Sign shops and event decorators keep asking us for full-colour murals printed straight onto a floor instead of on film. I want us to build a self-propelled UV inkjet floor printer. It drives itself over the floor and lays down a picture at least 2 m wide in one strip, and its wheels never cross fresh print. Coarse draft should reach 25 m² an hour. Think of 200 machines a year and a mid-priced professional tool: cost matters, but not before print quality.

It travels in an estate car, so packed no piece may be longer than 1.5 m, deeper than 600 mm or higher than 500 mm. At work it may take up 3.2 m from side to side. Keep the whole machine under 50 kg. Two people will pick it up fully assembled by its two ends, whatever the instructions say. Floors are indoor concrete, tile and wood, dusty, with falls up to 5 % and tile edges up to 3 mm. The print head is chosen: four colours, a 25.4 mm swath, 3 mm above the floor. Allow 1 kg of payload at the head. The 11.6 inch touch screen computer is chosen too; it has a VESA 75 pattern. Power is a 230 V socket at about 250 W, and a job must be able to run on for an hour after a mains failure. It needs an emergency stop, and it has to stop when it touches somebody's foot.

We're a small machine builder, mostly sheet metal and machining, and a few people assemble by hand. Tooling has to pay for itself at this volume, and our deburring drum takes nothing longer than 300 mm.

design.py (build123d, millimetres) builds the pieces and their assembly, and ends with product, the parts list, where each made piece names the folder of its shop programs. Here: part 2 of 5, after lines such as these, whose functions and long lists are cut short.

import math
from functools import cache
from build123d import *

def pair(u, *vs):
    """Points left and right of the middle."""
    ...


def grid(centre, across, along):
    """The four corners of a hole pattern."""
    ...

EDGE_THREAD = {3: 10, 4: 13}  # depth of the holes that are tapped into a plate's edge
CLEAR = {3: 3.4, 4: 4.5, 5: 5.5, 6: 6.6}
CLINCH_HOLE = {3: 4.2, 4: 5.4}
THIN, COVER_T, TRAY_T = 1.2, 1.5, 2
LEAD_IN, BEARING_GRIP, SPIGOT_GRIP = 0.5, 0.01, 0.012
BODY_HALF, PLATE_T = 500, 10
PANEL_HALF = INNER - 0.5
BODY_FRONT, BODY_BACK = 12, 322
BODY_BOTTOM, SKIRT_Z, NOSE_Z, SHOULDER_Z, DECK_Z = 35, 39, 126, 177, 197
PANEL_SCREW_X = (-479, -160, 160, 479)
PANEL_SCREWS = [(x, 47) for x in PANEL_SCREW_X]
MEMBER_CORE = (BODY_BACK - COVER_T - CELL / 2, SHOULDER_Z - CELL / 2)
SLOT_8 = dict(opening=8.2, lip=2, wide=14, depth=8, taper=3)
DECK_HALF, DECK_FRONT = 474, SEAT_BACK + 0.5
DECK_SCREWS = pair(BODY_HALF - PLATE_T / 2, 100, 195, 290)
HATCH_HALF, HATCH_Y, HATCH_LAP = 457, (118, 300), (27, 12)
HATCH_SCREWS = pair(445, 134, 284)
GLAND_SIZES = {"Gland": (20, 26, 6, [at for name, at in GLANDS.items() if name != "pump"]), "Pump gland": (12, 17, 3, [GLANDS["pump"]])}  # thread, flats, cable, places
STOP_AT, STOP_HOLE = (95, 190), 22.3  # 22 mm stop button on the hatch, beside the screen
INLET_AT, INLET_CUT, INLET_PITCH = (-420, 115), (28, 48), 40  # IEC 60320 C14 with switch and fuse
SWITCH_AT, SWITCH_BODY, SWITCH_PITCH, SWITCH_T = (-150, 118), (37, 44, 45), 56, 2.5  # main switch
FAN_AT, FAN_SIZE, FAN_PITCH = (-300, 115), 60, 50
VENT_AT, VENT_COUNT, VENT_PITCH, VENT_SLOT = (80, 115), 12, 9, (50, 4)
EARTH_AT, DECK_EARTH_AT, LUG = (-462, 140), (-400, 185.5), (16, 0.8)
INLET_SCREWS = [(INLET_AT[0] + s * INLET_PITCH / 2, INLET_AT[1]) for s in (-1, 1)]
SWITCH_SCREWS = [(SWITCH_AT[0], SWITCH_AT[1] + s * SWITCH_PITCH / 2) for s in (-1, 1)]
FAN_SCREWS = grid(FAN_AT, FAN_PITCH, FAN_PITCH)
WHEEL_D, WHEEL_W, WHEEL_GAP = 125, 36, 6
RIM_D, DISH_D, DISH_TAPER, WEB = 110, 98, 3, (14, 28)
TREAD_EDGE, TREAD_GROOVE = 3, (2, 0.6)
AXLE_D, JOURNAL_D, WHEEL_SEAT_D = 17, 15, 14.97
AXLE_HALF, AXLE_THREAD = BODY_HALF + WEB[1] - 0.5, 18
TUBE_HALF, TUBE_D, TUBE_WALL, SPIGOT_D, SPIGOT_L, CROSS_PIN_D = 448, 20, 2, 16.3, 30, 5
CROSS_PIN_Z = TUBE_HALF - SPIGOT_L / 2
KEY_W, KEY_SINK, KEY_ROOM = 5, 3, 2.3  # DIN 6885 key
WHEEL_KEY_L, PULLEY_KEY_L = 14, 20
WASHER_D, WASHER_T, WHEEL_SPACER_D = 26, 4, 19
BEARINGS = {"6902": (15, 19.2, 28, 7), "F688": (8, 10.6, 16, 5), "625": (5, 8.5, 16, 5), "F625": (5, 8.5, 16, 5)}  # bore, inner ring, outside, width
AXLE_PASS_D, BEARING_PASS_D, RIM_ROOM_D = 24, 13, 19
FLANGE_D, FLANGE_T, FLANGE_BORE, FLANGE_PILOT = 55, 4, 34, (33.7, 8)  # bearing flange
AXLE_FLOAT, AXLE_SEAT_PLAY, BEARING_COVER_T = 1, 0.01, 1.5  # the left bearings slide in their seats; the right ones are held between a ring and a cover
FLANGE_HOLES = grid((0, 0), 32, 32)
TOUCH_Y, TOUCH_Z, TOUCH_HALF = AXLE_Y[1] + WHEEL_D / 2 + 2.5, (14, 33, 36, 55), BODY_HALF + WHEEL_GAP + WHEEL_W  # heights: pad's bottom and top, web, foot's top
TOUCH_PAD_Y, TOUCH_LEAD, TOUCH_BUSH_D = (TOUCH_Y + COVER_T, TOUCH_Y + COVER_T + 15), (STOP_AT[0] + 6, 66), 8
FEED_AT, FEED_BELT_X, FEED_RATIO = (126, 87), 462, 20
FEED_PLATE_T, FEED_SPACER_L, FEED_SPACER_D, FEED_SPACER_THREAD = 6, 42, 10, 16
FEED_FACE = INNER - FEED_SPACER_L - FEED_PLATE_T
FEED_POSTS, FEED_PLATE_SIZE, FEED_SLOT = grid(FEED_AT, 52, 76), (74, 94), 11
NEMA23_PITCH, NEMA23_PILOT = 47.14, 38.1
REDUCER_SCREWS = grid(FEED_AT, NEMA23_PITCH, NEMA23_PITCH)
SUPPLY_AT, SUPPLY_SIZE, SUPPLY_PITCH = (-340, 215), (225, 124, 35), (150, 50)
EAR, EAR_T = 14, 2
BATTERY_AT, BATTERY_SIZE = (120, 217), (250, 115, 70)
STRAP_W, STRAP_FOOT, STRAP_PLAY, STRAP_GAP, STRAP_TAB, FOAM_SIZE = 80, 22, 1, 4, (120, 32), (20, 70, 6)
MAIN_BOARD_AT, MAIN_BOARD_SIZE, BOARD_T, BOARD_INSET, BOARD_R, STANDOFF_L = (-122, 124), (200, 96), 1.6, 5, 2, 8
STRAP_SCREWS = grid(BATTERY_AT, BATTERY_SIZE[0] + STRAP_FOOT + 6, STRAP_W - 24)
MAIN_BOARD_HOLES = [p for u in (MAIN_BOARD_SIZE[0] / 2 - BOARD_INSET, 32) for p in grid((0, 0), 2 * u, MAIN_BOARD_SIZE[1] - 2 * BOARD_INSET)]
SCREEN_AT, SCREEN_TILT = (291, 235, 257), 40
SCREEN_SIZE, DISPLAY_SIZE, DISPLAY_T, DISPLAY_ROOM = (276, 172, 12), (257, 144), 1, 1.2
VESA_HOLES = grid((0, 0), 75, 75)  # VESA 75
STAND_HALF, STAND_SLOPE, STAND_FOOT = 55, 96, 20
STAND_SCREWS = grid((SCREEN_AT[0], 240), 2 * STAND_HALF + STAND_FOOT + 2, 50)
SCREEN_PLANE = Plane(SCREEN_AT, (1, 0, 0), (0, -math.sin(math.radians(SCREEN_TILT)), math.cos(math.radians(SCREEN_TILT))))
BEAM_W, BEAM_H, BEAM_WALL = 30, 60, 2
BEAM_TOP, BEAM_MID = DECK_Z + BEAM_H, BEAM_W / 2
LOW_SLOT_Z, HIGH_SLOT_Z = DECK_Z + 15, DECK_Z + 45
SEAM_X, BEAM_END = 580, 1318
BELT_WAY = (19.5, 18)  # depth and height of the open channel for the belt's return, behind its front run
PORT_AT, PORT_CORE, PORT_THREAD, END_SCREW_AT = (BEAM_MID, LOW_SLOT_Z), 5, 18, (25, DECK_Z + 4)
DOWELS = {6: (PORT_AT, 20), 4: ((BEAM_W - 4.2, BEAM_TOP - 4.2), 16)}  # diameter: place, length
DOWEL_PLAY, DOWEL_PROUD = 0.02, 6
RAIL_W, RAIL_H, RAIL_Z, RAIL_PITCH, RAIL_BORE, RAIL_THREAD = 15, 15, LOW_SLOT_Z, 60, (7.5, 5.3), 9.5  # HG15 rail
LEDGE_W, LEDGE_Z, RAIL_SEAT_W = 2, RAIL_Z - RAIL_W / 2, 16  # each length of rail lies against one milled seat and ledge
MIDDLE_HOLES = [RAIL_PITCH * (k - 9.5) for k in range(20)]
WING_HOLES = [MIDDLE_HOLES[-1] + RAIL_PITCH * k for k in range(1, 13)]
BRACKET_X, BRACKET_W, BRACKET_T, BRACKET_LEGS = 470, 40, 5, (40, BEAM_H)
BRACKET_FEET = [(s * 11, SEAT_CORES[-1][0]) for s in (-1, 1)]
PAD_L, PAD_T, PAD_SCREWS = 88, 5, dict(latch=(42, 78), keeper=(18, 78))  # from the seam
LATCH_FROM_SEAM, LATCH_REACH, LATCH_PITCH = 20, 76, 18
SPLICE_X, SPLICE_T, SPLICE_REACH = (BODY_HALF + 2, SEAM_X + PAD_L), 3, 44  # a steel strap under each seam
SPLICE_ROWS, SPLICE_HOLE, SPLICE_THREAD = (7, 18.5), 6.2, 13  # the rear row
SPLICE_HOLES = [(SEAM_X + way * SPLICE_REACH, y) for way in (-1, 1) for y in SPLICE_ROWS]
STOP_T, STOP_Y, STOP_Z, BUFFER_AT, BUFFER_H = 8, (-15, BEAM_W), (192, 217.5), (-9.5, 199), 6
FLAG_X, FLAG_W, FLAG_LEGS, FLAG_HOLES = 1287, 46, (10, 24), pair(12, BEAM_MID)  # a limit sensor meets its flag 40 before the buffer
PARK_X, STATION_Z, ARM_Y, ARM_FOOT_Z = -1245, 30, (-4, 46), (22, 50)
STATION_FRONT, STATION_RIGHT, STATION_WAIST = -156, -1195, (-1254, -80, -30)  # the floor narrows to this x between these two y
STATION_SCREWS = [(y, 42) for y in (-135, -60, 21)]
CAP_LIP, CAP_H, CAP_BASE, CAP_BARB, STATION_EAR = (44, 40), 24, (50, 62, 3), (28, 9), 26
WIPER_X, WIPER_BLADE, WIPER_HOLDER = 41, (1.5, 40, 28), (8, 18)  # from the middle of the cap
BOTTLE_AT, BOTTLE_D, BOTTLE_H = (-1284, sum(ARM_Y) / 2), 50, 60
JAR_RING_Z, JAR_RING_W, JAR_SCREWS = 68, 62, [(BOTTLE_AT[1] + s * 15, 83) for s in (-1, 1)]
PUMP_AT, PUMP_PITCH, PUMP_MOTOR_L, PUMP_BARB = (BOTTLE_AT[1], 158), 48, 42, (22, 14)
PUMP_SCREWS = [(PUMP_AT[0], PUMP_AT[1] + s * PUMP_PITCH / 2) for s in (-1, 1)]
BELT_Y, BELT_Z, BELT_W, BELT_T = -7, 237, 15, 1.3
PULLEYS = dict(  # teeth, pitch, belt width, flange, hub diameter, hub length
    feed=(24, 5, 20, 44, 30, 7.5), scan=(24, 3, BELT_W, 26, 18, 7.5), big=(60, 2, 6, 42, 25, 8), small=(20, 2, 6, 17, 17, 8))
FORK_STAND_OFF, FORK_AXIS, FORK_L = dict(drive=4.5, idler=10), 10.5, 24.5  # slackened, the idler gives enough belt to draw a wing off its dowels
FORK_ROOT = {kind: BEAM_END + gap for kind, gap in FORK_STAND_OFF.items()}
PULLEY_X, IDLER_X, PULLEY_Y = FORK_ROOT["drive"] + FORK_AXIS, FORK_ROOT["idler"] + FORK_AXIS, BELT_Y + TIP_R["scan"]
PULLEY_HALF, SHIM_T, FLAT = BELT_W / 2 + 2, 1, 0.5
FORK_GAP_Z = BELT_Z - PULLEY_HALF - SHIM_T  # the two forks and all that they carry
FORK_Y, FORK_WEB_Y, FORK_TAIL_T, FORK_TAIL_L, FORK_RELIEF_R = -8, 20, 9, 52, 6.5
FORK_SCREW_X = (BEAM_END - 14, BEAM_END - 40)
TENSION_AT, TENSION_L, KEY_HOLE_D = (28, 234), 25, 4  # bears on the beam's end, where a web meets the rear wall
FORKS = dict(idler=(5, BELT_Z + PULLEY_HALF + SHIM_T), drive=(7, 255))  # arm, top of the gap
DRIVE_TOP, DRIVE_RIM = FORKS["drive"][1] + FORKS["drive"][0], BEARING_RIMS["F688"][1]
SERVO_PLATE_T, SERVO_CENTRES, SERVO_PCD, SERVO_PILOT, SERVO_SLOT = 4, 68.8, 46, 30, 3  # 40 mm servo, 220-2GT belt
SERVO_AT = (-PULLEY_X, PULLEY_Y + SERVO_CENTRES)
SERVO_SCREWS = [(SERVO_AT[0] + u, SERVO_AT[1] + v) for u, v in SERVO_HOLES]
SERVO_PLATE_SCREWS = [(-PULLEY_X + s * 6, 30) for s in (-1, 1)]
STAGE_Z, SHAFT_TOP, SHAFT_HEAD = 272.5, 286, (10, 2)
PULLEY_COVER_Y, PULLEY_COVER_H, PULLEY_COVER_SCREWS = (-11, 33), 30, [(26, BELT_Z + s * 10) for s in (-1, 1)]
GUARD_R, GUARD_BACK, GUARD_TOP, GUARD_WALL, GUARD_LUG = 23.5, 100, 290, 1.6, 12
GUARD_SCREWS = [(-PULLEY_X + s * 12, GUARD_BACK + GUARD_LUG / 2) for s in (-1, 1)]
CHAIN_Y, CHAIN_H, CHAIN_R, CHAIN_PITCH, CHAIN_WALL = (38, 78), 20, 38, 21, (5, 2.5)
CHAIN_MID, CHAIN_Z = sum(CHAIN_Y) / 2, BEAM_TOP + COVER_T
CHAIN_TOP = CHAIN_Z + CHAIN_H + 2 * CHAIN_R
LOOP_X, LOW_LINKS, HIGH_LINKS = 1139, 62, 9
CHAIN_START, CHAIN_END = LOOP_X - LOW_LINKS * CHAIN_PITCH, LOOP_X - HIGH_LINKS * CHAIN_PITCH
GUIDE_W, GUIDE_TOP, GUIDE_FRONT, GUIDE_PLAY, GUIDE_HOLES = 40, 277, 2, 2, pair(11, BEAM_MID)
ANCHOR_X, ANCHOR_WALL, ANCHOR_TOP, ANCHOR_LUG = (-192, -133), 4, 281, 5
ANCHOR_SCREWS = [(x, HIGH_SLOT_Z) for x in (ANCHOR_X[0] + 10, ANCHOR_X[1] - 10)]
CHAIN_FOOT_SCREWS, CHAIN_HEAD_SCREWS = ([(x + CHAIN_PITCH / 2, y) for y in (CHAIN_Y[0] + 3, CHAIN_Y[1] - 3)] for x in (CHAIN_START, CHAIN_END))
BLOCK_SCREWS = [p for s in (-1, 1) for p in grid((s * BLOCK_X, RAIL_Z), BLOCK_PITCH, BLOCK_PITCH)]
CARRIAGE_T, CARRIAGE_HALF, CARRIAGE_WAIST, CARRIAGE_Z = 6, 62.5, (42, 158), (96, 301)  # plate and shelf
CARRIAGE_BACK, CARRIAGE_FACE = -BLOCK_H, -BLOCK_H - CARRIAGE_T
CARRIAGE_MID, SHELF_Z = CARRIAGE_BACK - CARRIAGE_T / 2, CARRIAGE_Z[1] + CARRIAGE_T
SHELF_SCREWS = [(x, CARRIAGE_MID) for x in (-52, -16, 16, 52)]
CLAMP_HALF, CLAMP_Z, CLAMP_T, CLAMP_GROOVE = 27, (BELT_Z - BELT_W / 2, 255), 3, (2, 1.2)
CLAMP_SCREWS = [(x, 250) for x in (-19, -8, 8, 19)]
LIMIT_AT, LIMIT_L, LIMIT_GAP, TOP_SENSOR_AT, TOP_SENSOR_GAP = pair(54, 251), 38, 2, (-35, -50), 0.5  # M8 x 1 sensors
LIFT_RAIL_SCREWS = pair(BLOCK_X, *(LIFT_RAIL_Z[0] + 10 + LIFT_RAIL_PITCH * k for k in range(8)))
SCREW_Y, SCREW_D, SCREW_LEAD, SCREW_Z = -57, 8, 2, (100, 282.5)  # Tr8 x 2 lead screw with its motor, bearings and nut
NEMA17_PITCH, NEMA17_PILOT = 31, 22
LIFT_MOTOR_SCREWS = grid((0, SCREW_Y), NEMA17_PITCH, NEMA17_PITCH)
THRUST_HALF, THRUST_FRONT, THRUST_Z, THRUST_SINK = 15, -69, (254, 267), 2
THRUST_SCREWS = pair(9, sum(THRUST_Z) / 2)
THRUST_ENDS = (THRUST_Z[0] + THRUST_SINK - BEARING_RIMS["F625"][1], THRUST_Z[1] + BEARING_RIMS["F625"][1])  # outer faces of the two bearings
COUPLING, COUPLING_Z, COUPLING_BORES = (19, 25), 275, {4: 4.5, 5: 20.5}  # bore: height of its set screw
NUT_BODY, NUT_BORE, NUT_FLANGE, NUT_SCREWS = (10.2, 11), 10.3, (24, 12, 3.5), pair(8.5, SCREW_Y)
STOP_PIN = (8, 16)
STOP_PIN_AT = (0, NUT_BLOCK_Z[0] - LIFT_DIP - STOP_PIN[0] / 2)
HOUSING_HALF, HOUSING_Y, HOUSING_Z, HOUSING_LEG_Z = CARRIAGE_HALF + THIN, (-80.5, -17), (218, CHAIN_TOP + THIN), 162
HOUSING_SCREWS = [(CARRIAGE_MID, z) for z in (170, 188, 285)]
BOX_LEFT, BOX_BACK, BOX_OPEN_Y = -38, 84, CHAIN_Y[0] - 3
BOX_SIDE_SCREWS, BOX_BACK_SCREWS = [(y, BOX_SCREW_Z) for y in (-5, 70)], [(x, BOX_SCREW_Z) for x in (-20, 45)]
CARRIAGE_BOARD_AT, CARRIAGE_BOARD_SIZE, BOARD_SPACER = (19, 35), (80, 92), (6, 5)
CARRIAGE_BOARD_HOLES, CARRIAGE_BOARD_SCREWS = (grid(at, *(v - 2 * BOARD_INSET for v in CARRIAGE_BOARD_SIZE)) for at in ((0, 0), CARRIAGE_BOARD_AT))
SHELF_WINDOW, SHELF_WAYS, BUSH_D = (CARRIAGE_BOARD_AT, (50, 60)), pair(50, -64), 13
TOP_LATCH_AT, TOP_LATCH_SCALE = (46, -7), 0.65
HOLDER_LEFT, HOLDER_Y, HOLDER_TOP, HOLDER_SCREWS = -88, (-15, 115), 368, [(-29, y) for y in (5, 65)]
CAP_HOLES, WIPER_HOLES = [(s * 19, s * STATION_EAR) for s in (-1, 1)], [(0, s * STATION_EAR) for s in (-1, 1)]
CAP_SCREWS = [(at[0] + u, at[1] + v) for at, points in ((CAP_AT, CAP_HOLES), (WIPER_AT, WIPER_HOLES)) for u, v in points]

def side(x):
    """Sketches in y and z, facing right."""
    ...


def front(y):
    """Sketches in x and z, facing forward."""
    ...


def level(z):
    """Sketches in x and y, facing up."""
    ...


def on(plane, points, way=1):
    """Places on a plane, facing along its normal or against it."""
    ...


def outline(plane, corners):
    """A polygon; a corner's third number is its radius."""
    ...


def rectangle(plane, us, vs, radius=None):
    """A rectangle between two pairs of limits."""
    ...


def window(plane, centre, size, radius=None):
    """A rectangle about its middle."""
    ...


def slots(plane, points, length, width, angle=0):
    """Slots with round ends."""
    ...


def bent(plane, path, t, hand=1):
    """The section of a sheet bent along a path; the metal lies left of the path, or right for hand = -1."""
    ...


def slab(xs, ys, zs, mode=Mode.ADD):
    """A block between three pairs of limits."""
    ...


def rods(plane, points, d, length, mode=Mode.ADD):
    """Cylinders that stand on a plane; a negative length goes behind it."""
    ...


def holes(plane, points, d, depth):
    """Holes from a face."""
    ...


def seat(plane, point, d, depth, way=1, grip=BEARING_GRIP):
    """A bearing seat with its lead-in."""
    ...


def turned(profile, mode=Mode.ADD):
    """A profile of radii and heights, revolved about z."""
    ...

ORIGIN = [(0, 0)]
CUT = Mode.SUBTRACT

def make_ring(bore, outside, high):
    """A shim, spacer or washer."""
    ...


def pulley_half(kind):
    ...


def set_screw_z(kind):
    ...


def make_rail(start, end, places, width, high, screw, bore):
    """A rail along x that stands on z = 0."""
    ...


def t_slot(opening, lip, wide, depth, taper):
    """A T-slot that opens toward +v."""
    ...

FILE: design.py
def make_back_panel():
    face = front(BODY_BACK)
    with BuildPart() as part:
        extrude(rectangle(face, (-PANEL_HALF, PANEL_HALF), (SKIRT_Z, SHOULDER_Z), 1), COVER_T)
        holes(face, PANEL_SCREWS + [EARTH_AT], CLEAR[4], COVER_T)
        holes(face, [(x, MEMBER_CORE[1]) for x in PANEL_SCREW_X], CLEAR[5], COVER_T)
        holes(face, FAN_SCREWS, CLEAR[4], COVER_T)
        holes(face, [TOUCH_LEAD], TOUCH_BUSH_D, COVER_T)
        holes(face, INLET_SCREWS + SWITCH_SCREWS, CLINCH_HOLE[3], COVER_T)
        extrude(window(face, INLET_AT, INLET_CUT, 1), COVER_T, mode=CUT)
        extrude(window(face, SWITCH_AT, [v + 0.6 for v in SWITCH_BODY[:2]], 1), COVER_T, mode=CUT)
        for (x, z), count in ((VENT_AT, VENT_COUNT), (FAN_AT, 5)):
            extrude(slots(face, [(x + VENT_PITCH * (k - (count - 1) / 2), z) for k in range(count)], *VENT_SLOT, 90), COVER_T, mode=CUT)
    return part.part


def make_touch_rail():
    """Held by the lower screws of the back panel; its ends reach behind the wheels."""
    low, high, web, top = TOUCH_Z
    with BuildPart() as part:
        extrude(bent(side(0), [(BODY_BACK, top), (BODY_BACK, web), (TOUCH_Y, web), (TOUCH_Y, low)], COVER_T), PANEL_HALF, both=True)
        slab((-TOUCH_HALF, TOUCH_HALF), (TOUCH_Y, TOUCH_Y + COVER_T), (low, high))
        holes(front(BODY_BACK), PANEL_SCREWS, CLEAR[4], COVER_T)
    return part.part


def make_touch_pad():
    with BuildPart() as part:
        slab((-TOUCH_HALF, TOUCH_HALF), TOUCH_PAD_Y, TOUCH_Z[:2])
    return part.part


def make_deck():
    """The raised top, stepped down to the end plates, with the opening of the hatch."""
    flange, bend = SHOULDER_Z + COVER_T, 2 * COVER_T
    step = [(BODY_HALF + 1, flange), (DECK_HALF, flange), (DECK_HALF, DECK_Z)]
    with BuildPart() as part:
        extrude(bent(front(BODY_BACK - bend), step + [(-x, z) for x, z in step[::-1]], COVER_T), BODY_BACK - DECK_FRONT - 2 * bend)
        extrude(bent(side(0), [(BODY_BACK, SHOULDER_Z + LEAD_IN), (BODY_BACK, DECK_Z), (DECK_FRONT, DECK_Z), (DECK_FRONT, SHOULDER_Z + LEAD_IN)], COVER_T), DECK_HALF - bend, both=True)
        extrude(rectangle(level(DECK_Z), (HATCH_LAP[0] - HATCH_HALF, HATCH_HALF - HATCH_LAP[0]), (HATCH_Y[0] + HATCH_LAP[1], HATCH_Y[1] - HATCH_LAP[1]), 8), -COVER_T, mode=CUT)
        holes(level(DECK_Z), HATCH_SCREWS, CLINCH_HOLE[4], COVER_T)
        for d, *_, points in GLAND_SIZES.values():
            holes(level(DECK_Z), points, d + 0.3, COVER_T)
        holes(level(flange), DECK_SCREWS, CLEAR[4], COVER_T)
        holes(front(BODY_BACK), [DECK_EARTH_AT], CLEAR[4], COVER_T)
    return part.part


def make_hatch():
    with BuildPart() as part:
        extrude(rectangle(level(DECK_Z), (-HATCH_HALF, HATCH_HALF), HATCH_Y, 5), COVER_T)
        holes(level(DECK_Z), HATCH_SCREWS + STAND_SCREWS, CLEAR[4], COVER_T)
        holes(level(DECK_Z), [STOP_AT], STOP_HOLE, COVER_T)
    return part.part


def make_screen_stand():
    """A slope with the VESA holes between two cheeks, each with a foot."""
    x, base, cheek = SCREEN_AT[0], DECK_Z + COVER_T, 8
    fore, aft = (SCREEN_PLANE.from_local_coords((0, s * STAND_SLOPE / 2, -cheek)) for s in (-1, 1))
    across = Plane(SCREEN_AT, (1, 0, 0), -SCREEN_PLANE.y_dir)
    with BuildPart() as part:
        extrude(bent(across, [(STAND_HALF, -cheek), (STAND_HALF, 0), (-STAND_HALF, 0), (-STAND_HALF, -cheek)], COVER_T), STAND_SLOPE / 2, both=True)
        for s in (-1, 1):
            wall = x + s * STAND_HALF
            extrude(outline(side(wall), [(fore.Y, base + cheek), (aft.Y, base + cheek), (aft.Y, aft.Z), (fore.Y, fore.Z)]), -s * COVER_T)
            extrude(bent(front(aft.Y), [(wall, base + cheek), (wall, base + COVER_T), (wall + s * STAND_FOOT, base + COVER_T)], COVER_T, -s), aft.Y - fore.Y)
        holes(SCREEN_PLANE, VESA_HOLES, CLEAR[4], COVER_T)
        holes(level(base), STAND_SCREWS, CLINCH_HOLE[4], COVER_T)
    return part.part


def make_battery_strap():
    """Holds the battery down through two foam pads, squeezed by a third; a tab before and behind keeps it from sliding."""
    x, y, top = BATTERY_SIZE[0] / 2 + STRAP_PLAY, BATTERY_SIZE[1] / 2 + STRAP_PLAY, BATTERY_SIZE[2] + STRAP_GAP
    tab, low = STRAP_TAB[0], top - STRAP_TAB[1]
    half = [(x + STRAP_FOOT + COVER_T, 0), (x, 0), (x, top)]
    with BuildPart() as part:
        extrude(bent(front(0), half + [(-u, v) for u, v in half[::-1]], COVER_T, -1), STRAP_W / 2, both=True)
        extrude(bent(side(0), [(y, low), (y, top), (-y, top), (-y, low)], COVER_T, -1), tab / 2, both=True)
        holes(level(0), [(u - BATTERY_AT[0], v - BATTERY_AT[1]) for u, v in STRAP_SCREWS], CLEAR[4], COVER_T)
    return part.part


def make_board(size, screws):
    with BuildPart() as part:
        extrude(window(level(0), (0, 0), size, BOARD_R), BOARD_T)
        holes(level(0), screws, 3.2, BOARD_T)
    return part.part


def make_main_board():
    return make_board(MAIN_BOARD_SIZE, MAIN_BOARD_HOLES)


def make_carriage_board():
    return make_board(CARRIAGE_BOARD_SIZE, CARRIAGE_BOARD_HOLES)


# Wheels and feed drive

WHEEL_KEY_Z, AXLE_BEARING_Z = sum(WEB) / 2, FLANGE_T - BEARINGS["6902"][3]
PULLEY_KEY_X = FEED_BELT_X + 8
WHEEL_KEYSEAT = (JOURNAL_D / 2 - KEY_SINK, BODY_HALF + WHEEL_KEY_Z + KEY_W, WHEEL_KEY_L + 2 * KEY_W)  # floor, middle, length
PULLEY_KEYSEAT = (AXLE_D / 2 - KEY_SINK, PULLEY_KEY_X, PULLEY_KEY_L)


def stub_profile():
    """Spigot, body, bearing journal and wheel seat, measured from the middle of the machine."""
    start, shoulder = TUBE_HALF - SPIGOT_L, BODY_HALF + AXLE_BEARING_Z
    spigot, body, journal, wheel = (d / 2 for d in (SPIGOT_D + SPIGOT_GRIP, AXLE_D, JOURNAL_D + BEARING_GRIP, WHEEL_SEAT_D))
    return [(spigot - LEAD_IN, start), (spigot, start + 2), (spigot, TUBE_HALF), (body, TUBE_HALF), (body, shoulder), (journal, shoulder), (journal, BODY_HALF + FLANGE_T + 1),
            (wheel, BODY_HALF + FLANGE_T + 2), (wheel, AXLE_HALF - LEAD_IN), (wheel - LEAD_IN, AXLE_HALF)]


def make_stub(keyseats):
    """Along z, with its keyseats toward +x."""
    with BuildPart() as part:
        turned([(0, TUBE_HALF - SPIGOT_L), *stub_profile(), (0, AXLE_HALF)])
        holes(level(AXLE_HALF), ORIGIN, 6, AXLE_THREAD)
        holes(side(0), [(0, CROSS_PIN_Z)], CROSS_PIN_D, AXLE_D)
        for floor, middle, length in keyseats:
            extrude(slots(side(floor), [(0, middle)], length, KEY_W, 90), KEY_W, mode=CUT)
    return part.part


def make_drive_stub():
    return make_stub([WHEEL_KEYSEAT, PULLEY_KEYSEAT])


def make_stub_axle():
    return make_stub([WHEEL_KEYSEAT])


def make_axle_tube():
    """Keeps the wheels of both sides in step; a stub is pressed and pinned into each end."""
    with BuildPart() as part:
        Cylinder(TUBE_D / 2, 2 * TUBE_HALF)
        Hole(TUBE_D / 2 - TUBE_WALL)
        for s in (-1, 1):
            seat(level(s * TUBE_HALF), (0, 0), SPIGOT_D, SPIGOT_L + 1, s, 0)
        holes(side(0), [(0, s * CROSS_PIN_Z) for s in (-1, 1)], CROSS_PIN_D, TUBE_D)
    return part.part


def flange_bore():
    """Lead-in, sliding seat and shoulder; the seat's spare depth takes up the frame's tolerance in width and its growth with heat."""
    r, floor = (BEARINGS["6902"][2] + AXLE_SEAT_PLAY) / 2, AXLE_BEARING_Z - AXLE_FLOAT
    return [(r + LEAD_IN, FLANGE_T), (r, FLANGE_T - LEAD_IN), (r, floor), (AXLE_PASS_D / 2, floor), (AXLE_PASS_D / 2, -FLANGE_PILOT[1])]


def flange_pilot():
    r, long = FLANGE_PILOT[0] / 2, FLANGE_PILOT[1]
    return [(r - LEAD_IN, -long), (r, LEAD_IN - long), (r, 0)]


@cache
def make_bearing_flange():
    """With it off, the feed belt passes out between axle and end plate."""
    with BuildPart() as part:
        turned([*flange_bore(), *flange_pilot(), (FLANGE_D / 2, 0), (FLANGE_D / 2, FLANGE_T)])
        holes(level(FLANGE_T), FLANGE_HOLES, CLEAR[4], FLANGE_T)
    return part.part


@cache
def make_bearing_cover():
    """Holds the outer ring of a right-hand bearing against its support ring, and so the chassis on its axle."""
    with BuildPart() as part:
        rods(level(FLANGE_T), ORIGIN, FLANGE_D, BEARING_COVER_T)
        Hole(AXLE_PASS_D / 2)
        holes(level(FLANGE_T), FLANGE_HOLES, CLEAR[4], BEARING_COVER_T)
    return part.part


def hub_profile():
    bore, rim, dish, back, face = JOURNAL_D / 2, RIM_D / 2, DISH_D / 2, WHEEL_GAP, WHEEL_GAP + WHEEL_W
    return [(bore, WEB[0] + LEAD_IN), (bore + LEAD_IN, WEB[0]), (dish - DISH_TAPER, WEB[0]), (dish, back), (rim, back), (rim, face), (dish, face),
            (dish - DISH_TAPER, WEB[1]), (bore + LEAD_IN, WEB[1]), (bore, WEB[1] - LEAD_IN)]


@cache
def make_wheel_hub():
    with BuildPart() as part:
        turned(hub_profile())
        slab((0, JOURNAL_D / 2 + KEY_ROOM), (-KEY_W / 2, KEY_W / 2), WEB, CUT)
    return part.part


@cache
def make_tread():
    """Polyurethane, moulded onto the hub, with one shallow groove."""
    rim, top, back, face, mid = RIM_D / 2, WHEEL_D / 2, WHEEL_GAP, WHEEL_GAP + WHEEL_W, WHEEL_GAP + WHEEL_W / 2
    wide, deep = TREAD_GROOVE
    with BuildPart() as part:
        turned([(rim, back), (top - 0.4, back, TREAD_EDGE), (top, mid - wide / 2), (top - deep, mid), (top, mid + wide / 2), (top - 0.4, face, TREAD_EDGE), (rim, face)])
    return part.part


WHEEL_SPACER, AXLE_WASHER = (JOURNAL_D + 0.2, WHEEL_SPACER_D, WEB[0] - FLANGE_T), (CLEAR[6], WASHER_D, WASHER_T)


def make_wheel_spacer():
    return make_ring(*WHEEL_SPACER)


def make_axle_washer():
    return make_ring(*AXLE_WASHER)


@cache
def make_feed_spacer():
    with BuildPart() as part:
        rods(level(0), ORIGIN, FEED_SPACER_D, FEED_SPACER_L)
        chamfer(part.edges().filter_by(GeomType.CIRCLE), LEAD_IN)
        for z in (0, FEED_SPACER_L):
            holes(level(z), ORIGIN, 5, FEED_SPACER_THREAD)
    return part.part


def make_feed_plate():
    """Carries the reducer; its slots tension the belt."""
    face = side(FEED_FACE)
    with BuildPart() as part:
        extrude(window(face, FEED_AT, FEED_PLATE_SIZE, 6), FEED_PLATE_T)
        holes(face, [FEED_AT], NEMA23_PILOT + 0.4, FEED_PLATE_T)
        holes(face, REDUCER_SCREWS, CLEAR[5], FEED_PLATE_T)
        extrude(slots(face, FEED_POSTS, FEED_SLOT, CLEAR[5]), FEED_PLATE_T, mode=CUT)
    return part.part


# Bought units in the chassis

def make_supply():
    length, width, high = SUPPLY_SIZE
    with BuildPart() as part:
        extrude(window(level(0), (0, 0), (length, width), 2), high)
        slab((-length / 2, 16 - length / 2), (2 - width / 2, width / 2 - 2), (high / 2, high), CUT)
        holes(level(high), [(length / 4, 0)], 56, 1.5)
        holes(level(0), grid((0, 0), *SUPPLY_PITCH), 4, 6)
    return part.part


@cache
def make_module(size):
    """A driver or charger: a ribbed case on a base with two ears, terminals along its front."""
    length, width, high = size
    with BuildPart() as part:
        extrude(window(level(0), (0, 0), (length + 2 * EAR, width), 3), EAR_T)
        slab((-length / 2, length / 2), (10 - width / 2, width / 2), (0, high))
        slab((8 - length / 2, length / 2 - 8), (-width / 2, 10 - width / 2), (0, high / 2))
        for k in range(5):
            slab((-length / 2, length / 2), (9 * k - 14, 9 * k - 9), (high - 5, high), CUT)
        holes(level(0), pair((length + EAR) / 2, 0), CLEAR[4], EAR_T)
    return part.part


def make_battery():
    with BuildPart() as part:
        Box(*BATTERY_SIZE, align=(Align.CENTER, Align.CENTER, Align.MIN))
        fillet(part.edges(), 4)
    return part.part


@cache
def make_foam_pad():
    with BuildPart() as part:
        Box(*FOAM_SIZE, align=(Align.CENTER, Align.CENTER, Align.MAX))
    return part.part


def make_fan():
    with BuildPart() as part:
        extrude(window(level(0), (0, 0), (FAN_SIZE, FAN_SIZE), 4), 15)
        Hole(FAN_SIZE / 2 - 2)
        rods(level(1), ORIGIN, 26, 14)
        with Locations((0, 0, 14)), PolarLocations(FAN_SIZE / 3, 4, 45):
            Box(18, 3, 2)
        with Locations((0, 0, 7)), PolarLocations(19, 7):
            Box(14, 12, 1, rotation=(35, 0, 0))
        holes(level(0), grid((0, 0), FAN_PITCH, FAN_PITCH), CLEAR[4], 15)
    return part.part


def make_inlet():
    width, high = INLET_CUT
    with BuildPart() as part:
        extrude(window(level(0), (0, 0), (INLET_PITCH + 9, high + 9), 5), 2.5)
        extrude(window(level(0), (0, 0), (width - 0.6, high - 0.6), 1), -22)
        extrude(outline(level(2.5), [(-12, -4), (12, -4), (12, -15), (7, -21), (-7, -21), (-12, -15)]), -15, mode=CUT)
        rods(level(-13), [(-7, -10), (7, -10), (0, -14)], 3, 12)
        slab((-9, 9), (10, 21), (2, 6))
        slab((-11, 11), (-1, 7), (2, 3.5))
        holes(level(0), pair(INLET_PITCH / 2, 0), CLEAR[3], 2.5)
    return part.part


def make_stop_button():
    with BuildPart() as part:
        turned([(0, -42), (10, -42), (10, -14), (11, -14), (11, 0), (14.5, 0), (14.5, 7), (10, 7), (10, 16), (20, 16), (20, 22), (12, 28), (0, 29)])
    return part.part


def make_main_switch():
    """One rocker for both poles; their terminals stand on its back."""
    width, high, deep = SWITCH_BODY
    with BuildPart() as part:
        extrude(window(level(0), (0, 0), (width + 5, SWITCH_PITCH + 10), 3), SWITCH_T)
        extrude(window(level(0), (0, 0), (width, high), 1), -deep)
        extrude(outline(side(0), [(-15, SWITCH_T), (15, SWITCH_T), (15, SWITCH_T + 8), (0, SWITCH_T + 3), (-15, SWITCH_T + 1)]), 10, both=True)
        holes(level(0), [(0, s * SWITCH_PITCH / 2) for s in (-1, 1)], CLEAR[3], SWITCH_T)
    return part.part


def make_screen():
    width, high, thick = SCREEN_SIZE
    with BuildPart() as part:
        extrude(window(level(0), (0, 0), (width, high), 6), thick)
        chamfer(part.edges().group_by(Axis.Z)[0], 3)
        extrude(window(level(thick), (0, 0), [v + 2 * DISPLAY_ROOM for v in DISPLAY_SIZE]), -DISPLAY_T, mode=CUT)
        holes(level(thick), [(0, (high + DISPLAY_SIZE[1]) / 4)], 4, 0.6)
        holes(level(0), VESA_HOLES, 4, 6)
        slab((width / 2, width / 2 + 24), (-7, 7), (3, 11))
        for y in (28, 48):
            slab((width / 2 - 10, width / 2), (y - 6.3, y + 6.3), (4.5, 9.5), CUT)
    return part.part


def make_display():
    with BuildPart() as part:
        extrude(window(level(SCREEN_SIZE[2]), (0, 0), DISPLAY_SIZE), -DISPLAY_T)
    return part.part


# Beam

def beam_section(plane, stock=0):
    """Three T-slots, the belt's channel, a closed cell against twist, and a solid foot with the rail's seat and ledge."""
    (deep, high), wall, slot = BELT_WAY, BEAM_WALL, BEAM_W - SLOT_8["depth"]
    floor, roof, foot, low, top = BELT_Z - high / 2, BELT_Z + high / 2, RAIL_Z + 4.5, LOW_SLOT_Z + 9, HIGH_SLOT_Z - 9
    mouths = [((BEAM_MID, BEAM_TOP), 0), ((BEAM_W, HIGH_SLOT_Z), -90), ((BEAM_W, LOW_SLOT_Z), -90)]
    with BuildSketch(plane) as sketch:
        with Locations((BEAM_MID, DECK_Z + BEAM_H / 2)):
            RectangleRounded(BEAM_W, BEAM_H, 1.5)
        Polygon((-LEDGE_W, DECK_Z), (wall, DECK_Z), (wall, LEDGE_Z + RAIL_SEAT_W), (-stock, LEDGE_Z + RAIL_SEAT_W), (-stock, LEDGE_Z + stock), (-LEDGE_W, LEDGE_Z + stock), align=None)
        with Locations(*[Location(at, angle) for at, angle in mouths]):
            Polygon(*t_slot(**SLOT_8), align=None, mode=CUT)
        Polygon((0, floor), (deep, floor), (deep, roof), (0, roof), align=None, mode=CUT)
        Polygon((wall, foot), (deep, foot), (deep + low - foot, low), (BEAM_W - wall, low), (BEAM_W - wall, top), (slot, top), (slot, floor - wall), (wall, floor - wall), align=None, mode=CUT)
        Polygon((wall, roof + wall), (3 * wall, roof + wall), (3 * wall, BEAM_TOP - wall), (wall, BEAM_TOP - wall), align=None, mode=CUT)
        with Locations(PORT_AT):
            Circle(PORT_CORE / 2, mode=CUT)
    return sketch.sketch


def dowel_depth(d, pressed):
    return (DOWELS[d][1] - DOWEL_PROUD if pressed else DOWEL_PROUD) + 1


def splice_points(low, high):
    """The screws of the splice plates that go into one length of the beam."""
    return [(s * x, y) for s in (-1, 1) for x, y in SPLICE_HOLES if low < s * x < high]


def make_middle_beam():
    with BuildPart() as part:
        extrude(beam_section(side(0)), SEAM_X, both=True)
        holes(front(0), [(x, RAIL_Z) for x in MIDDLE_HOLES], 4, RAIL_THREAD)
        holes(level(DECK_Z), splice_points(-SEAM_X, SEAM_X), 6, SPLICE_THREAD)
        for s in (-1, 1):
            for d, (at, _) in DOWELS.items():
                holes(side(s * SEAM_X), [at], d, dowel_depth(d, True))
    return part.part


def make_wing(s):
    """With latch and splice plate undone and the idler slack, it comes off its dowels and away backward; the belt leaves its channel and stays on both pulleys."""
    with BuildPart() as part:
        extrude(beam_section(side(s * SEAM_X)), s * (BEAM_END - SEAM_X))
        holes(front(0), [(s * x, RAIL_Z) for x in WING_HOLES], 4, RAIL_THREAD)
        holes(level(DECK_Z), splice_points(*sorted((s * SEAM_X, s * BEAM_END))), 6, SPLICE_THREAD)
        holes(side(s * BEAM_END), [PORT_AT], 6, PORT_THREAD)
        holes(side(s * BEAM_END), [END_SCREW_AT], 4, EDGE_THREAD[4])
        for d, (at, _) in DOWELS.items():
            holes(side(s * SEAM_X), [at], d + DOWEL_PLAY, dowel_depth(d, False))
    return part.part


def make_left_wing():
    return make_wing(-1)


def make_right_wing():
    return make_wing(1)


def make_scan_rail(start, end, places):
    return make_rail(start, end, tuple(places), RAIL_W, RAIL_H, 4, RAIL_BORE)


@cache
def make_beam_bracket():
    """A length of angle behind the beam, on the seat."""
    y, z, t = BEAM_W, DECK_Z, BRACKET_T
    foot, back = BRACKET_LEGS
    with BuildPart() as part:
        extrude(outline(side(0), [(y, z), (y + foot, z), (y + foot, z + t), (y + t, z + t), (y + t, z + back), (y, z + back)]), BRACKET_W / 2, both=True)
        holes(front(y), [(0, LOW_SLOT_Z), (0, HIGH_SLOT_Z)], CLEAR[5], t)
        holes(level(z), BRACKET_FEET, CLEAR[5], t)
    return part.part


PAD_THREADS = {kind: [(x, s * LATCH_PITCH / 2) for s in (-1, 1)] for kind, x in (("latch", LATCH_FROM_SEAM), ("keeper", LATCH_REACH - LATCH_FROM_SEAM))}


def make_pad(kind):
    """Lies on the beam from the seam along +x."""
    with BuildPart() as part:
        extrude(rectangle(level(0), (0, PAD_L), (-BEAM_MID, BEAM_MID), 1), PAD_T)
        holes(level(0), [(x, 0) for x in PAD_SCREWS[kind]], CLEAR[5], PAD_T)
        holes(level(0), PAD_THREADS[kind], 4, PAD_T)
    return part.part


@cache
def make_latch_pad():
    return make_pad("latch")


@cache
def make_keeper_pad():
    return make_pad("keeper")


@cache
def make_splice_plate():
    """Ties the underside of a seam, as the latch ties its top; turned over, it fits the left seam too."""
    with BuildPart() as part:
        extrude(rectangle(level(0), SPLICE_X, (0, BEAM_W), 2), SPLICE_T / 2, both=True)
        holes(level(0), SPLICE_HOLES, SPLICE_HOLE, SPLICE_T)
    return part.part


def make_stop_plate():
    face = side(BEAM_END)
    with BuildPart() as part:
        extrude(rectangle(face, STOP_Y, STOP_Z, 2), STOP_T)
        holes(face, [PORT_AT], CLEAR[6], STOP_T)
        holes(face, [END_SCREW_AT], CLEAR[4], STOP_T)
    return part.part


@cache
def make_limit_flag():
    """A steel angle over the beam's front edge."""
    down, back = FLAG_LEGS
    with BuildPart() as part:
        extrude(bent(side(0), [(0, BEAM_TOP - down), (0, BEAM_TOP), (back, BEAM_TOP)], THIN), FLAG_W / 2, both=True)
        holes(level(BEAM_TOP), FLAG_HOLES, CLEAR[5], THIN)
    return part.part


def fork_limits(kind):
    arm, gap_top = FORKS[kind]
    return FORK_GAP_Z - arm, gap_top + arm


def make_fork(kind, s):
    low, high = fork_limits(kind)
    root, back, tail, relief = s * FORK_ROOT[kind], BEAM_W + FORK_TAIL_T, s * (BEAM_END - FORK_TAIL_L), s * (BEAM_END - 8.5)
    centre, tip = (root + s * FORK_AXIS, PULLEY_Y), root + s * FORK_L
    with BuildPart() as part:
        extrude(outline(level(low), [(tail, BEAM_W), (relief, BEAM_W), (relief + s * 4, BEAM_W + 1, FORK_RELIEF_R), (root, BEAM_W + 1, FORK_RELIEF_R),
                                     (root, FORK_Y, 3), (tip, FORK_Y, 6), (tip, back, 6), (tail, back)]), high - low)
        slab((s * BEAM_END, tip), (FORK_Y, FORK_WEB_Y), (FORK_GAP_Z, FORKS[kind][1]), CUT)
        holes(front(back), [(s * x, HIGH_SLOT_Z) for x in FORK_SCREW_X], CLEAR[5], FORK_TAIL_T)
        holes(side(tip), PULLEY_COVER_SCREWS, 3, EDGE_THREAD[3])
        if kind == "idler":
            holes(level(high), [centre], BEARINGS["625"][0], high - low)
            holes(side(tip), [TENSION_AT], 5, tip - BEAM_END)
        else:
            for z, way in ((high, 1), (low, -1)):
                seat(level(z), centre, BEARINGS["F688"][2], high - low, way)
            holes(level(high), SERVO_PLATE_SCREWS, 4, EDGE_THREAD[4])
    return part.part


def make_idler_fork():
    """A set screw drives it along the beam's rear slot to tension the belt; two screws then clamp it."""
    return make_fork("idler", 1)


def make_drive_fork():
    return make_fork("drive", -1)


@cache
def make_pulley_cover():
    """Keeps fingers out of the belt's nip; turned over, it fits the other end too."""
    far, (fore, aft) = FORK_L, PULLEY_COVER_Y
    with BuildPart() as part:
        extrude(bent(level(BELT_Z), [(0, fore), (far, fore), (far, aft)], THIN, -1), PULLEY_COVER_H / 2, both=True)
        holes(side(far), PULLEY_COVER_SCREWS, CLEAR[3], THIN)
        holes(side(far), [TENSION_AT], KEY_HOLE_D, THIN)
    return part.part


IDLER_PIN = dict(d=4.98, head=(8, 2), groove=(4, 0.75), tail=1.75)
IDLER_SPAN = fork_limits("idler")[1] - fork_limits("idler")[0]
DRIVE_ENDS = (fork_limits("drive")[0] - DRIVE_RIM, DRIVE_TOP + DRIVE_RIM)  # outer faces of the two bearings


def make_idler_pin():
    """Hangs from its head; a DIN 6799 clip holds it under the fork."""
    r, (head, head_h), (groove, wide) = IDLER_PIN["d"] / 2, IDLER_PIN["head"], IDLER_PIN["groove"]
    end = -IDLER_SPAN - wide - IDLER_PIN["tail"]
    with BuildPart() as part:
        turned([(0, head_h), (head / 2, head_h), (head / 2, 0), (r, 0), (r, -IDLER_SPAN), (groove / 2, -IDLER_SPAN), (groove / 2, -IDLER_SPAN - wide), (r, -IDLER_SPAN - wide),
                (r, end + LEAD_IN), (r - LEAD_IN, end), (0, end)])
    return part.part


SHAFT_D, SHAFT_L, SHAFT_FLAT_X = 7.99, SHAFT_TOP - DRIVE_ENDS[0], 4 - FLAT
SHAFT_FLATS = [(z - DRIVE_ENDS[0] - 3.5, z - DRIVE_ENDS[0] + 3.5) for z in (BELT_Z + set_screw_z("scan"), STAGE_Z + set_screw_z("big"))]

def make_drive_shaft():
    """Stands on its head under the lower bearing, with a flat for each pulley."""
    r, (head, head_h), top = SHAFT_D / 2, SHAFT_HEAD, SHAFT_L
    with BuildPart() as part:
        turned([(0, -head_h), (head / 2, -head_h), (head / 2, 0), (r, 0), (r, top - LEAD_IN), (r - LEAD_IN, top), (0, top)])
        for span in SHAFT_FLATS:
            slab((SHAFT_FLAT_X, head), (-head, head), span, CUT)
    return part.part


SPACER_8, SPACER_5 = (8.1, 10.5), (5.1, 8)  # bore, outside
PULLEY_SPACER_L = BELT_Z - PULLEY_HALF - DRIVE_ENDS[0] - BEARINGS["F688"][3]
SHAFT_SPACER_L, IDLER_SPACER_L = STAGE_Z - pulley_half("big") - DRIVE_ENDS[1], 2 * (PULLEY_HALF - BEARINGS["625"][3])


def make_shaft_spacer():
    return make_ring(*SPACER_8, SHAFT_SPACER_L)


def make_pulley_spacer():
    return make_ring(*SPACER_8, PULLEY_SPACER_L)


def make_idler_spacer():
    return make_ring(*SPACER_5, IDLER_SPACER_L)


def guard_plan(z, inset, back):
    with BuildSketch(level(z)) as sketch:
        with Locations((-PULLEY_X, PULLEY_Y)):
            Circle(GUARD_R - inset)
            Rectangle(2 * (GUARD_R - inset), back - inset - PULLEY_Y, align=(Align.CENTER, Align.MIN))
        fillet(sketch.vertices().group_by(Axis.Y)[-1], 4 - inset)
    return sketch.sketch


def make_servo_plate():
    """Carries the servo behind the drive fork; its slots tension the short belt."""
    face = level(DRIVE_TOP)
    with BuildPart() as part:
        extrude(guard_plan(DRIVE_TOP, 0, GUARD_BACK + GUARD_LUG), SERVO_PLATE_T)
        holes(face, [(-PULLEY_X, PULLEY_Y)], RIM_ROOM_D, SERVO_PLATE_T)
        holes(face, SERVO_PLATE_SCREWS, CLEAR[4], SERVO_PLATE_T)
        holes(face, GUARD_SCREWS, 3, SERVO_PLATE_T)
        extrude(slots(face, [SERVO_AT], SERVO_PILOT + 0.4 + SERVO_SLOT, SERVO_PILOT + 0.4, 90), SERVO_PLATE_T, mode=CUT)
        extrude(slots(face, SERVO_SCREWS, CLEAR[4] + SERVO_SLOT, CLEAR[4], 90), SERVO_PLATE_T, mode=CUT)
    return part.part


GUARD_Z, GUARD_LUG_T = DRIVE_TOP + SERVO_PLATE_T, 4


def make_belt_guard():
    with BuildPart() as part:
        extrude(guard_plan(GUARD_Z, 0, GUARD_BACK), GUARD_TOP - GUARD_Z)
        fillet(part.edges().group_by(Axis.Z)[-1], 2)
        extrude(guard_plan(GUARD_Z, 0, GUARD_BACK + GUARD_LUG), GUARD_LUG_T)
        extrude(guard_plan(GUARD_Z, GUARD_WALL, GUARD_BACK), GUARD_TOP - GUARD_Z - GUARD_WALL, mode=CUT)
        holes(level(GUARD_Z), GUARD_SCREWS, CLEAR[3], GUARD_LUG_T)
    return part.part


# Capping and wiping station: the lifted head runs on to PARK_X and sinks onto the cap, the pump draws ink through its nozzles,
# and on the way out it crosses the wiper. The head prints from x = -1095 to 1205; left of that the controller lifts it first.

def make_station_arm():
    """The left stop plate, which reaches down and forward to carry the station."""
    (fore, aft), (low, high), (under, top), face = ARM_Y, ARM_FOOT_Z, STOP_Z, side(-BEAM_END)
    with BuildPart() as part:
        extrude(outline(face, [(STATION_FRONT, low, 4), (aft, low, 4), (aft, top, 4), (STOP_Y[0], top, 2), (STOP_Y[0], under, 2), (fore, under - 8, 4), (fore, high, 12), (STATION_FRONT, high, 4)]), -STOP_T)
        for points, d in (([PORT_AT], CLEAR[6]), ([END_SCREW_AT], CLEAR[4]), (STATION_SCREWS + JAR_SCREWS, 4), (PUMP_SCREWS, 3), ([PUMP_AT], 29)):
            holes(face, points, d, STOP_T)
    return part.part


def make_service_bracket():
    """The floor on which cap, wiper and waste jar stand."""
    (waist, step, narrow), low, aft, t = STATION_WAIST, STATION_Z - TRAY_T, ARM_Y[1] + 4, TRAY_T
    edge = 10 - BEAM_END
    with BuildPart() as part:
        extrude(bent(front(aft), [(-BEAM_END, ARM_FOOT_Z[1]), (-BEAM_END, low), (edge, low)], t), aft - STATION_FRONT)
        extrude(outline(level(low), [(edge, STATION_FRONT), (STATION_RIGHT, STATION_FRONT, 6), (STATION_RIGHT, step, 6), (waist, narrow, 6), (waist, aft, 6), (edge, aft)]), t)
        holes(side(-BEAM_END), STATION_SCREWS, CLEAR[4], t)
        holes(level(low), CAP_SCREWS, CLINCH_HOLE[3], t)
    return part.part


def make_jar_holder():
    """A ring round the waste jar, above its centre of mass; the jar lifts out."""
    (x, y), half, t = BOTTLE_AT, JAR_RING_W / 2, TRAY_T
    with BuildPart() as part:
        extrude(bent(front(y), [(-BEAM_END, JAR_SCREWS[0][1] + 8), (-BEAM_END, JAR_RING_Z), (x, JAR_RING_Z)], t), half, both=True)
        extrude(outline(level(JAR_RING_Z), [(x, y - half), (x + half, y - half, half - 1), (x + half, y + half, half - 1), (x, y + half)]), t)
        holes(level(JAR_RING_Z), [BOTTLE_AT], BOTTLE_D + 1, t)
        holes(side(-BEAM_END), JAR_SCREWS, CLEAR[4], t)
    return part.part


def make_pump():
    with BuildPart() as part:
        extrude(slots(level(0), ORIGIN, PUMP_PITCH + 8, 12), 2.5)
        rods(level(0), ORIGIN, 32, 22)
        rods(level(0), ORIGIN, 27.6, -PUMP_MOTOR_L)
        for s in (-1, 1):
            rods(front(0), [(0, PUMP_BARB[1])], 4, s * PUMP_BARB[0])
        holes(level(0), pair(PUMP_PITCH / 2, 0), CLEAR[3], 2.5)
    return part.part


def make_bottle():
    """With a barb and a vent in its lid."""
    r, lid = BOTTLE_D / 2, BOTTLE_H - 6
    with BuildPart() as part:
        turned([(0, 0), (r, 0, 4), (r, lid, 2), (2, lid), (2, BOTTLE_H), (0, BOTTLE_H)])
        turned([(0, 1), (r - 1, 1, 3), (r - 1, lid - 2), (0, lid - 2)], CUT)
        holes(level(BOTTLE_H), [(0, 0), (r / 2, 0)], 2, 9)
    return part.part


def make_suction_cap():
    (width, deep), (*base, thick), (reach, drain) = CAP_LIP, CAP_BASE, CAP_BARB
    with BuildPart() as part:
        extrude(window(level(0), (0, 0), base, 3), thick)
        extrude(window(level(0), (0, 0), (width + 4, deep + 4), 5), CAP_H - 8)
        extrude(window(level(0), (0, 0), CAP_LIP, 4), CAP_H)
        rods(front(0), [(0, drain)], 4, -reach)
        extrude(window(level(CAP_H), (0, 0), (width - 3, deep - 3), 2.5), -5, mode=CUT)
        holes(level(CAP_H), ORIGIN, 2, CAP_H - drain)
        rods(front(0), [(0, drain)], 2, -reach, CUT)
        holes(level(0), CAP_HOLES, CLEAR[3], thick)
    return part.part


def make_wiper():
    (thick, length, high), (wide, held) = WIPER_BLADE, WIPER_HOLDER
    with BuildPart() as part:
        extrude(window(level(0), (0, 0), (wide, CAP_BASE[1]), 2), CAP_BASE[2])
        extrude(window(level(0), (0, 0), (wide, length + 2), 1), held)
        extrude(window(level(0), (0, 0), (thick, length)), high)
        holes(level(0), WIPER_HOLES, CLEAR[3], CAP_BASE[2])
    return part.part


# Cable chain

@cache
def make_chain_rest():
    y = CHAIN_Y[1] + GUIDE_PLAY
    with BuildPart() as part:
        extrude(bent(side(0), [(GUIDE_FRONT, CHAIN_Z), (y, CHAIN_Z), (y, GUIDE_TOP)], COVER_T, -1), GUIDE_W / 2, both=True)
        holes(level(CHAIN_Z), GUIDE_HOLES, CLEAR[5], COVER_T)
    return part.part


@cache
def make_chain_guide():
    y = CHAIN_Y[0] - GUIDE_PLAY
    with BuildPart() as part:
        extrude(bent(side(0), [(GUIDE_FRONT, CHAIN_Z), (y, CHAIN_Z), (y, GUIDE_TOP)], COVER_T), GUIDE_W / 2, both=True)
        fillet(part.edges().filter_by(Axis.Y).group_by(Axis.Z)[-1], 3)
        fillet(part.edges().filter_by(Axis.Z).group_by(Axis.Y)[0], 3)
        holes(level(CHAIN_Z), GUIDE_HOLES, CLEAR[5], COVER_T)
    return part.part


def make_chain_anchor():
    """Takes the chain's fixed end; the cables leave through its floor."""
    (left, right), (fore, aft), floor = ANCHOR_X, CHAIN_Y, CHAIN_Z - ANCHOR_WALL
    with BuildPart() as part:
        slab(ANCHOR_X, (BEAM_W + ANCHOR_LUG, aft + 3), (floor, ANCHOR_TOP))
        chamfer(part.edges().group_by(Axis.Z)[-1].sort_by(Axis.X)[:3], 2)
        slab(ANCHOR_X, (BEAM_W, BEAM_W + ANCHOR_LUG + 1), (HIGH_SLOT_Z - 9, BEAM_TOP))
        slab(ANCHOR_X, (BEAM_W + ANCHOR_LUG, BEAM_W + ANCHOR_LUG + 1), (HIGH_SLOT_Z - 9, floor), CUT)
        slab((left + 3, right), (fore - 0.3, aft + 0.3), (CHAIN_Z, CHAIN_Z + CHAIN_H + 0.4), CUT)
        slab((left, CHAIN_START - 1), (fore + 4, aft - 4), (floor, CHAIN_Z + 4), CUT)
        holes(front(BEAM_W), ANCHOR_SCREWS, CLEAR[5], ANCHOR_LUG)
        holes(level(floor), CHAIN_FOOT_SCREWS, CLEAR[3], ANCHOR_WALL)
    return part.part


def chain_path(offset):
    """The link joints, from the anchor round the loop to the carriage, at an offset outward from the pins."""
    centre, r, turn = CHAIN_Z + CHAIN_H / 2 + CHAIN_R, CHAIN_R + offset, 30
    low = [(CHAIN_START + k * CHAIN_PITCH, centre - r) for k in range(LOW_LINKS)]
    loop = [(LOOP_X + r * math.sin(math.radians(a)), centre - r * math.cos(math.radians(a))) for a in range(0, 181, turn)]
    return low + loop + [(LOOP_X - k * CHAIN_PITCH, centre + r) for k in range(1, HIGH_LINKS + 1)]


@cache
def whole_chain():
    """Two rows of side plates with their pins, and a bar above and below in each link."""
    (cheek, bar), half = CHAIN_WALL, CHAIN_H / 2
    fore, aft = CHAIN_Y
    bars = []
    for outer, inner in ((chain_path(s * half), chain_path(s * (half - bar))) for s in (-1, 1)):
        for k in range(len(outer) - 1):
            bars.append([tuple(a + f * (b - a) for a, b in zip(row[k], row[k + 1])) for row, f in ((outer, 0.2), (outer, 0.8), (inner, 0.8), (inner, 0.2))])
    with BuildPart() as part:
        for y in (fore + cheek, aft):
            extrude(outline(front(y), chain_path(half) + chain_path(-half)[::-1]), cheek)
        with BuildSketch(front(aft - cheek)):
            add([Face(Wire.make_polygon(corners)) for corners in bars])
        extrude(amount=aft - fore - 2 * cheek)
        for y in CHAIN_Y:
            holes(front(y), chain_path(0)[1:-1], 6, 0.8)
        holes(level(CHAIN_Z), CHAIN_FOOT_SCREWS, 3, 8)
        holes(level(CHAIN_TOP), CHAIN_HEAD_SCREWS, 3, 8)
    return part.part


def make_chain(keep):
    with BuildPart() as part:
        add(whole_chain())
        split(bisect_by=level(ANCHOR_TOP + 1 + (0.1 if keep == Keep.TOP else 0)), keep=keep)
    return part.part


# Carriage

def make_carriage_plate():
    """Rides on the two blocks and carries the lift rails."""
    (low, top), (waist, step), face = CARRIAGE_Z, CARRIAGE_WAIST, front(CARRIAGE_BACK)
    half = [(waist, low, 6), (waist, step, 4), (CARRIAGE_HALF, step, 3), (CARRIAGE_HALF, top)]
    with BuildPart() as part:
        extrude(outline(face, half + [(-x, *rest) for x, *rest in half[::-1]]), CARRIAGE_T)
        for points, d in ((BLOCK_SCREWS + THRUST_SCREWS, CLEAR[4]), (CLAMP_SCREWS, CLEAR[3]), (LIFT_RAIL_SCREWS, 3), (LIMIT_AT, 8), ([STOP_PIN_AT], STOP_PIN[0])):
            holes(face, points, d, CARRIAGE_T)
        holes(level(top), SHELF_SCREWS, 3, EDGE_THREAD[3])
        for s in (-1, 1):
            holes(side(s * CARRIAGE_HALF), HOUSING_SCREWS, 3, EDGE_THREAD[3])
    return part.part


def make_shelf():
    """Lies on the carriage plate: the lift motor in front, board and tanks over the beam."""
    face = level(SHELF_Z)
    with BuildPart() as part:
        extrude(rectangle(face, (-CARRIAGE_HALF, CARRIAGE_HALF), (HOUSING_Y[0] + THIN + 1, BOX_BACK), 3), -CARRIAGE_T)
        extrude(window(face, *SHELF_WINDOW, 6), -CARRIAGE_T, mode=CUT)
        for points, d in ((SHELF_SCREWS + LIFT_MOTOR_SCREWS, CLEAR[3]), (CARRIAGE_BOARD_SCREWS + HOLDER_SCREWS, 3), ([TOP_SENSOR_AT], 8), ([(0, SCREW_Y)], NEMA17_PILOT + 0.4), (SHELF_WAYS, BUSH_D)):
            holes(face, points, d, CARRIAGE_T)
        holes(side(CARRIAGE_HALF), BOX_SIDE_SCREWS, 3, EDGE_THREAD[3])
        holes(front(BOX_BACK), BOX_BACK_SCREWS, 3, EDGE_THREAD[3])
    return part.part


CLAMP_REBATE_Z = CLAMP_Z[0] + BELT_W + LEAD_IN


def make_clamp_block():
    """Its rebate backs the two ends of the belt."""
    with BuildPart() as part:
        slab((-CLAMP_HALF, CLAMP_HALF), (CARRIAGE_BACK, BELT_Y), CLAMP_Z)
        slab((-CLAMP_HALF, CLAMP_HALF), (BELT_Y - BELT_T, BELT_Y), (CLAMP_Z[0], CLAMP_REBATE_Z), CUT)
        holes(front(BELT_Y), CLAMP_SCREWS, CLEAR[3], BELT_Y - CARRIAGE_BACK)
    return part.part


CLAMP_TEETH = [PULLEYS["scan"][1] * (k - 8) for k in range(17)]
CLAMP_TEETH_TOP = CLAMP_Z[0] + BELT_W + 1


def make_clamp_plate():
    """Its grooves take the teeth of the belt's two ends."""
    wide, deep = CLAMP_GROOVE
    with BuildPart() as part:
        slab((-CLAMP_HALF, CLAMP_HALF), (BELT_Y, BELT_Y + CLAMP_T), CLAMP_Z)
        extrude(slots(front(BELT_Y), [(x, CLAMP_TEETH_TOP - BELT_W) for x in CLAMP_TEETH], 2 * BELT_W, wide, 90), -deep, mode=CUT)
        holes(front(BELT_Y), CLAMP_SCREWS, 3, CLAMP_T)
    return part.part


def make_thrust_block():
    """Two flanged bearings in one bore, one from each side, hold the lead screw both ways."""
    (low, high), centre = THRUST_Z, (0, SCREW_Y)
    with BuildPart() as part:
        extrude(outline(level(low), [(-THRUST_HALF, CARRIAGE_FACE), (-THRUST_HALF, THRUST_FRONT, 6), (THRUST_HALF, THRUST_FRONT, 6), (THRUST_HALF, CARRIAGE_FACE)]), high - low)
        with Locations(*on(level(low), [centre], -1)):
            CounterSinkHole(RIM_ROOM_D / 2, RIM_ROOM_D / 2 + 2 * LEAD_IN, THRUST_SINK, 90)
        for z, way in ((high, 1), (low + THRUST_SINK, -1)):
            seat(level(z), centre, BEARINGS["F625"][2], high - low, way)
        holes(front(CARRIAGE_FACE), THRUST_SCREWS, 4, EDGE_THREAD[4])
    return part.part


THRUST_SPACER_L = THRUST_ENDS[1] - THRUST_ENDS[0] - 2 * BEARINGS["F625"][3]


def make_thrust_spacer():
    return make_ring(*SPACER_5, THRUST_SPACER_L)


def make_lead_screw():
    """Shoulder, journal, M5 thread for the lock nut, and a pin for the coupling."""
    low, top = SCREW_Z
    r, journal, pin, shoulder = SCREW_D / 2, BEARINGS["F625"][0] / 2, min(COUPLING_BORES) / 2, THRUST_ENDS[0]
    with BuildPart() as part:
        turned([(0, low), (r - 1, low), (r, low + 1), (r, shoulder), (journal, shoulder), (journal, COUPLING_Z), (pin, COUPLING_Z), (pin, top - LEAD_IN), (pin - LEAD_IN, top), (0, top)])
    return part.part


def make_lead_nut():
    (length, width, thick), (d, high) = NUT_FLANGE, NUT_BODY
    with BuildPart() as part:
        extrude(slots(level(0), ORIGIN, length, width), -thick)
        rods(level(0), ORIGIN, d, high)
        Hole(SCREW_D / 2 + 0.03)
        holes(level(0), [(x, 0) for x, _ in NUT_SCREWS], CLEAR[3], thick)
    return part.part


def make_coupling():
    d, length = COUPLING
    with BuildPart() as part:
        rods(level(0), ORIGIN, d, length)
        chamfer(part.edges().filter_by(GeomType.CIRCLE), LEAD_IN)
        Hole(min(COUPLING_BORES) / 2)
        holes(level(length), ORIGIN, max(COUPLING_BORES), COUPLING_Z + length - SCREW_Z[1])
        rods(front(0), [(0, z) for z in COUPLING_BORES.values()], 4, d, CUT)
        for k, z in enumerate((9, 11.2, 13.4, 15.6)):
            slab((-d, d), ((-1) ** k * 4, (-1) ** k * d), (z, z + 0.5), CUT)
    return part.part


TOP_LATCH = Pos(*TOP_LATCH_AT, HOUSING_Z[1]) * Rot(0, 0, -90)
TOP_LATCH_SCREWS, TOP_KEEPER_SCREWS = ([(TOP_LATCH_AT[0] + s * TOP_LATCH_SCALE * LATCH_PITCH / 2, TOP_LATCH_AT[1] - TOP_LATCH_SCALE * reach) for s in (-1, 1)] for reach in (0, LATCH_REACH))
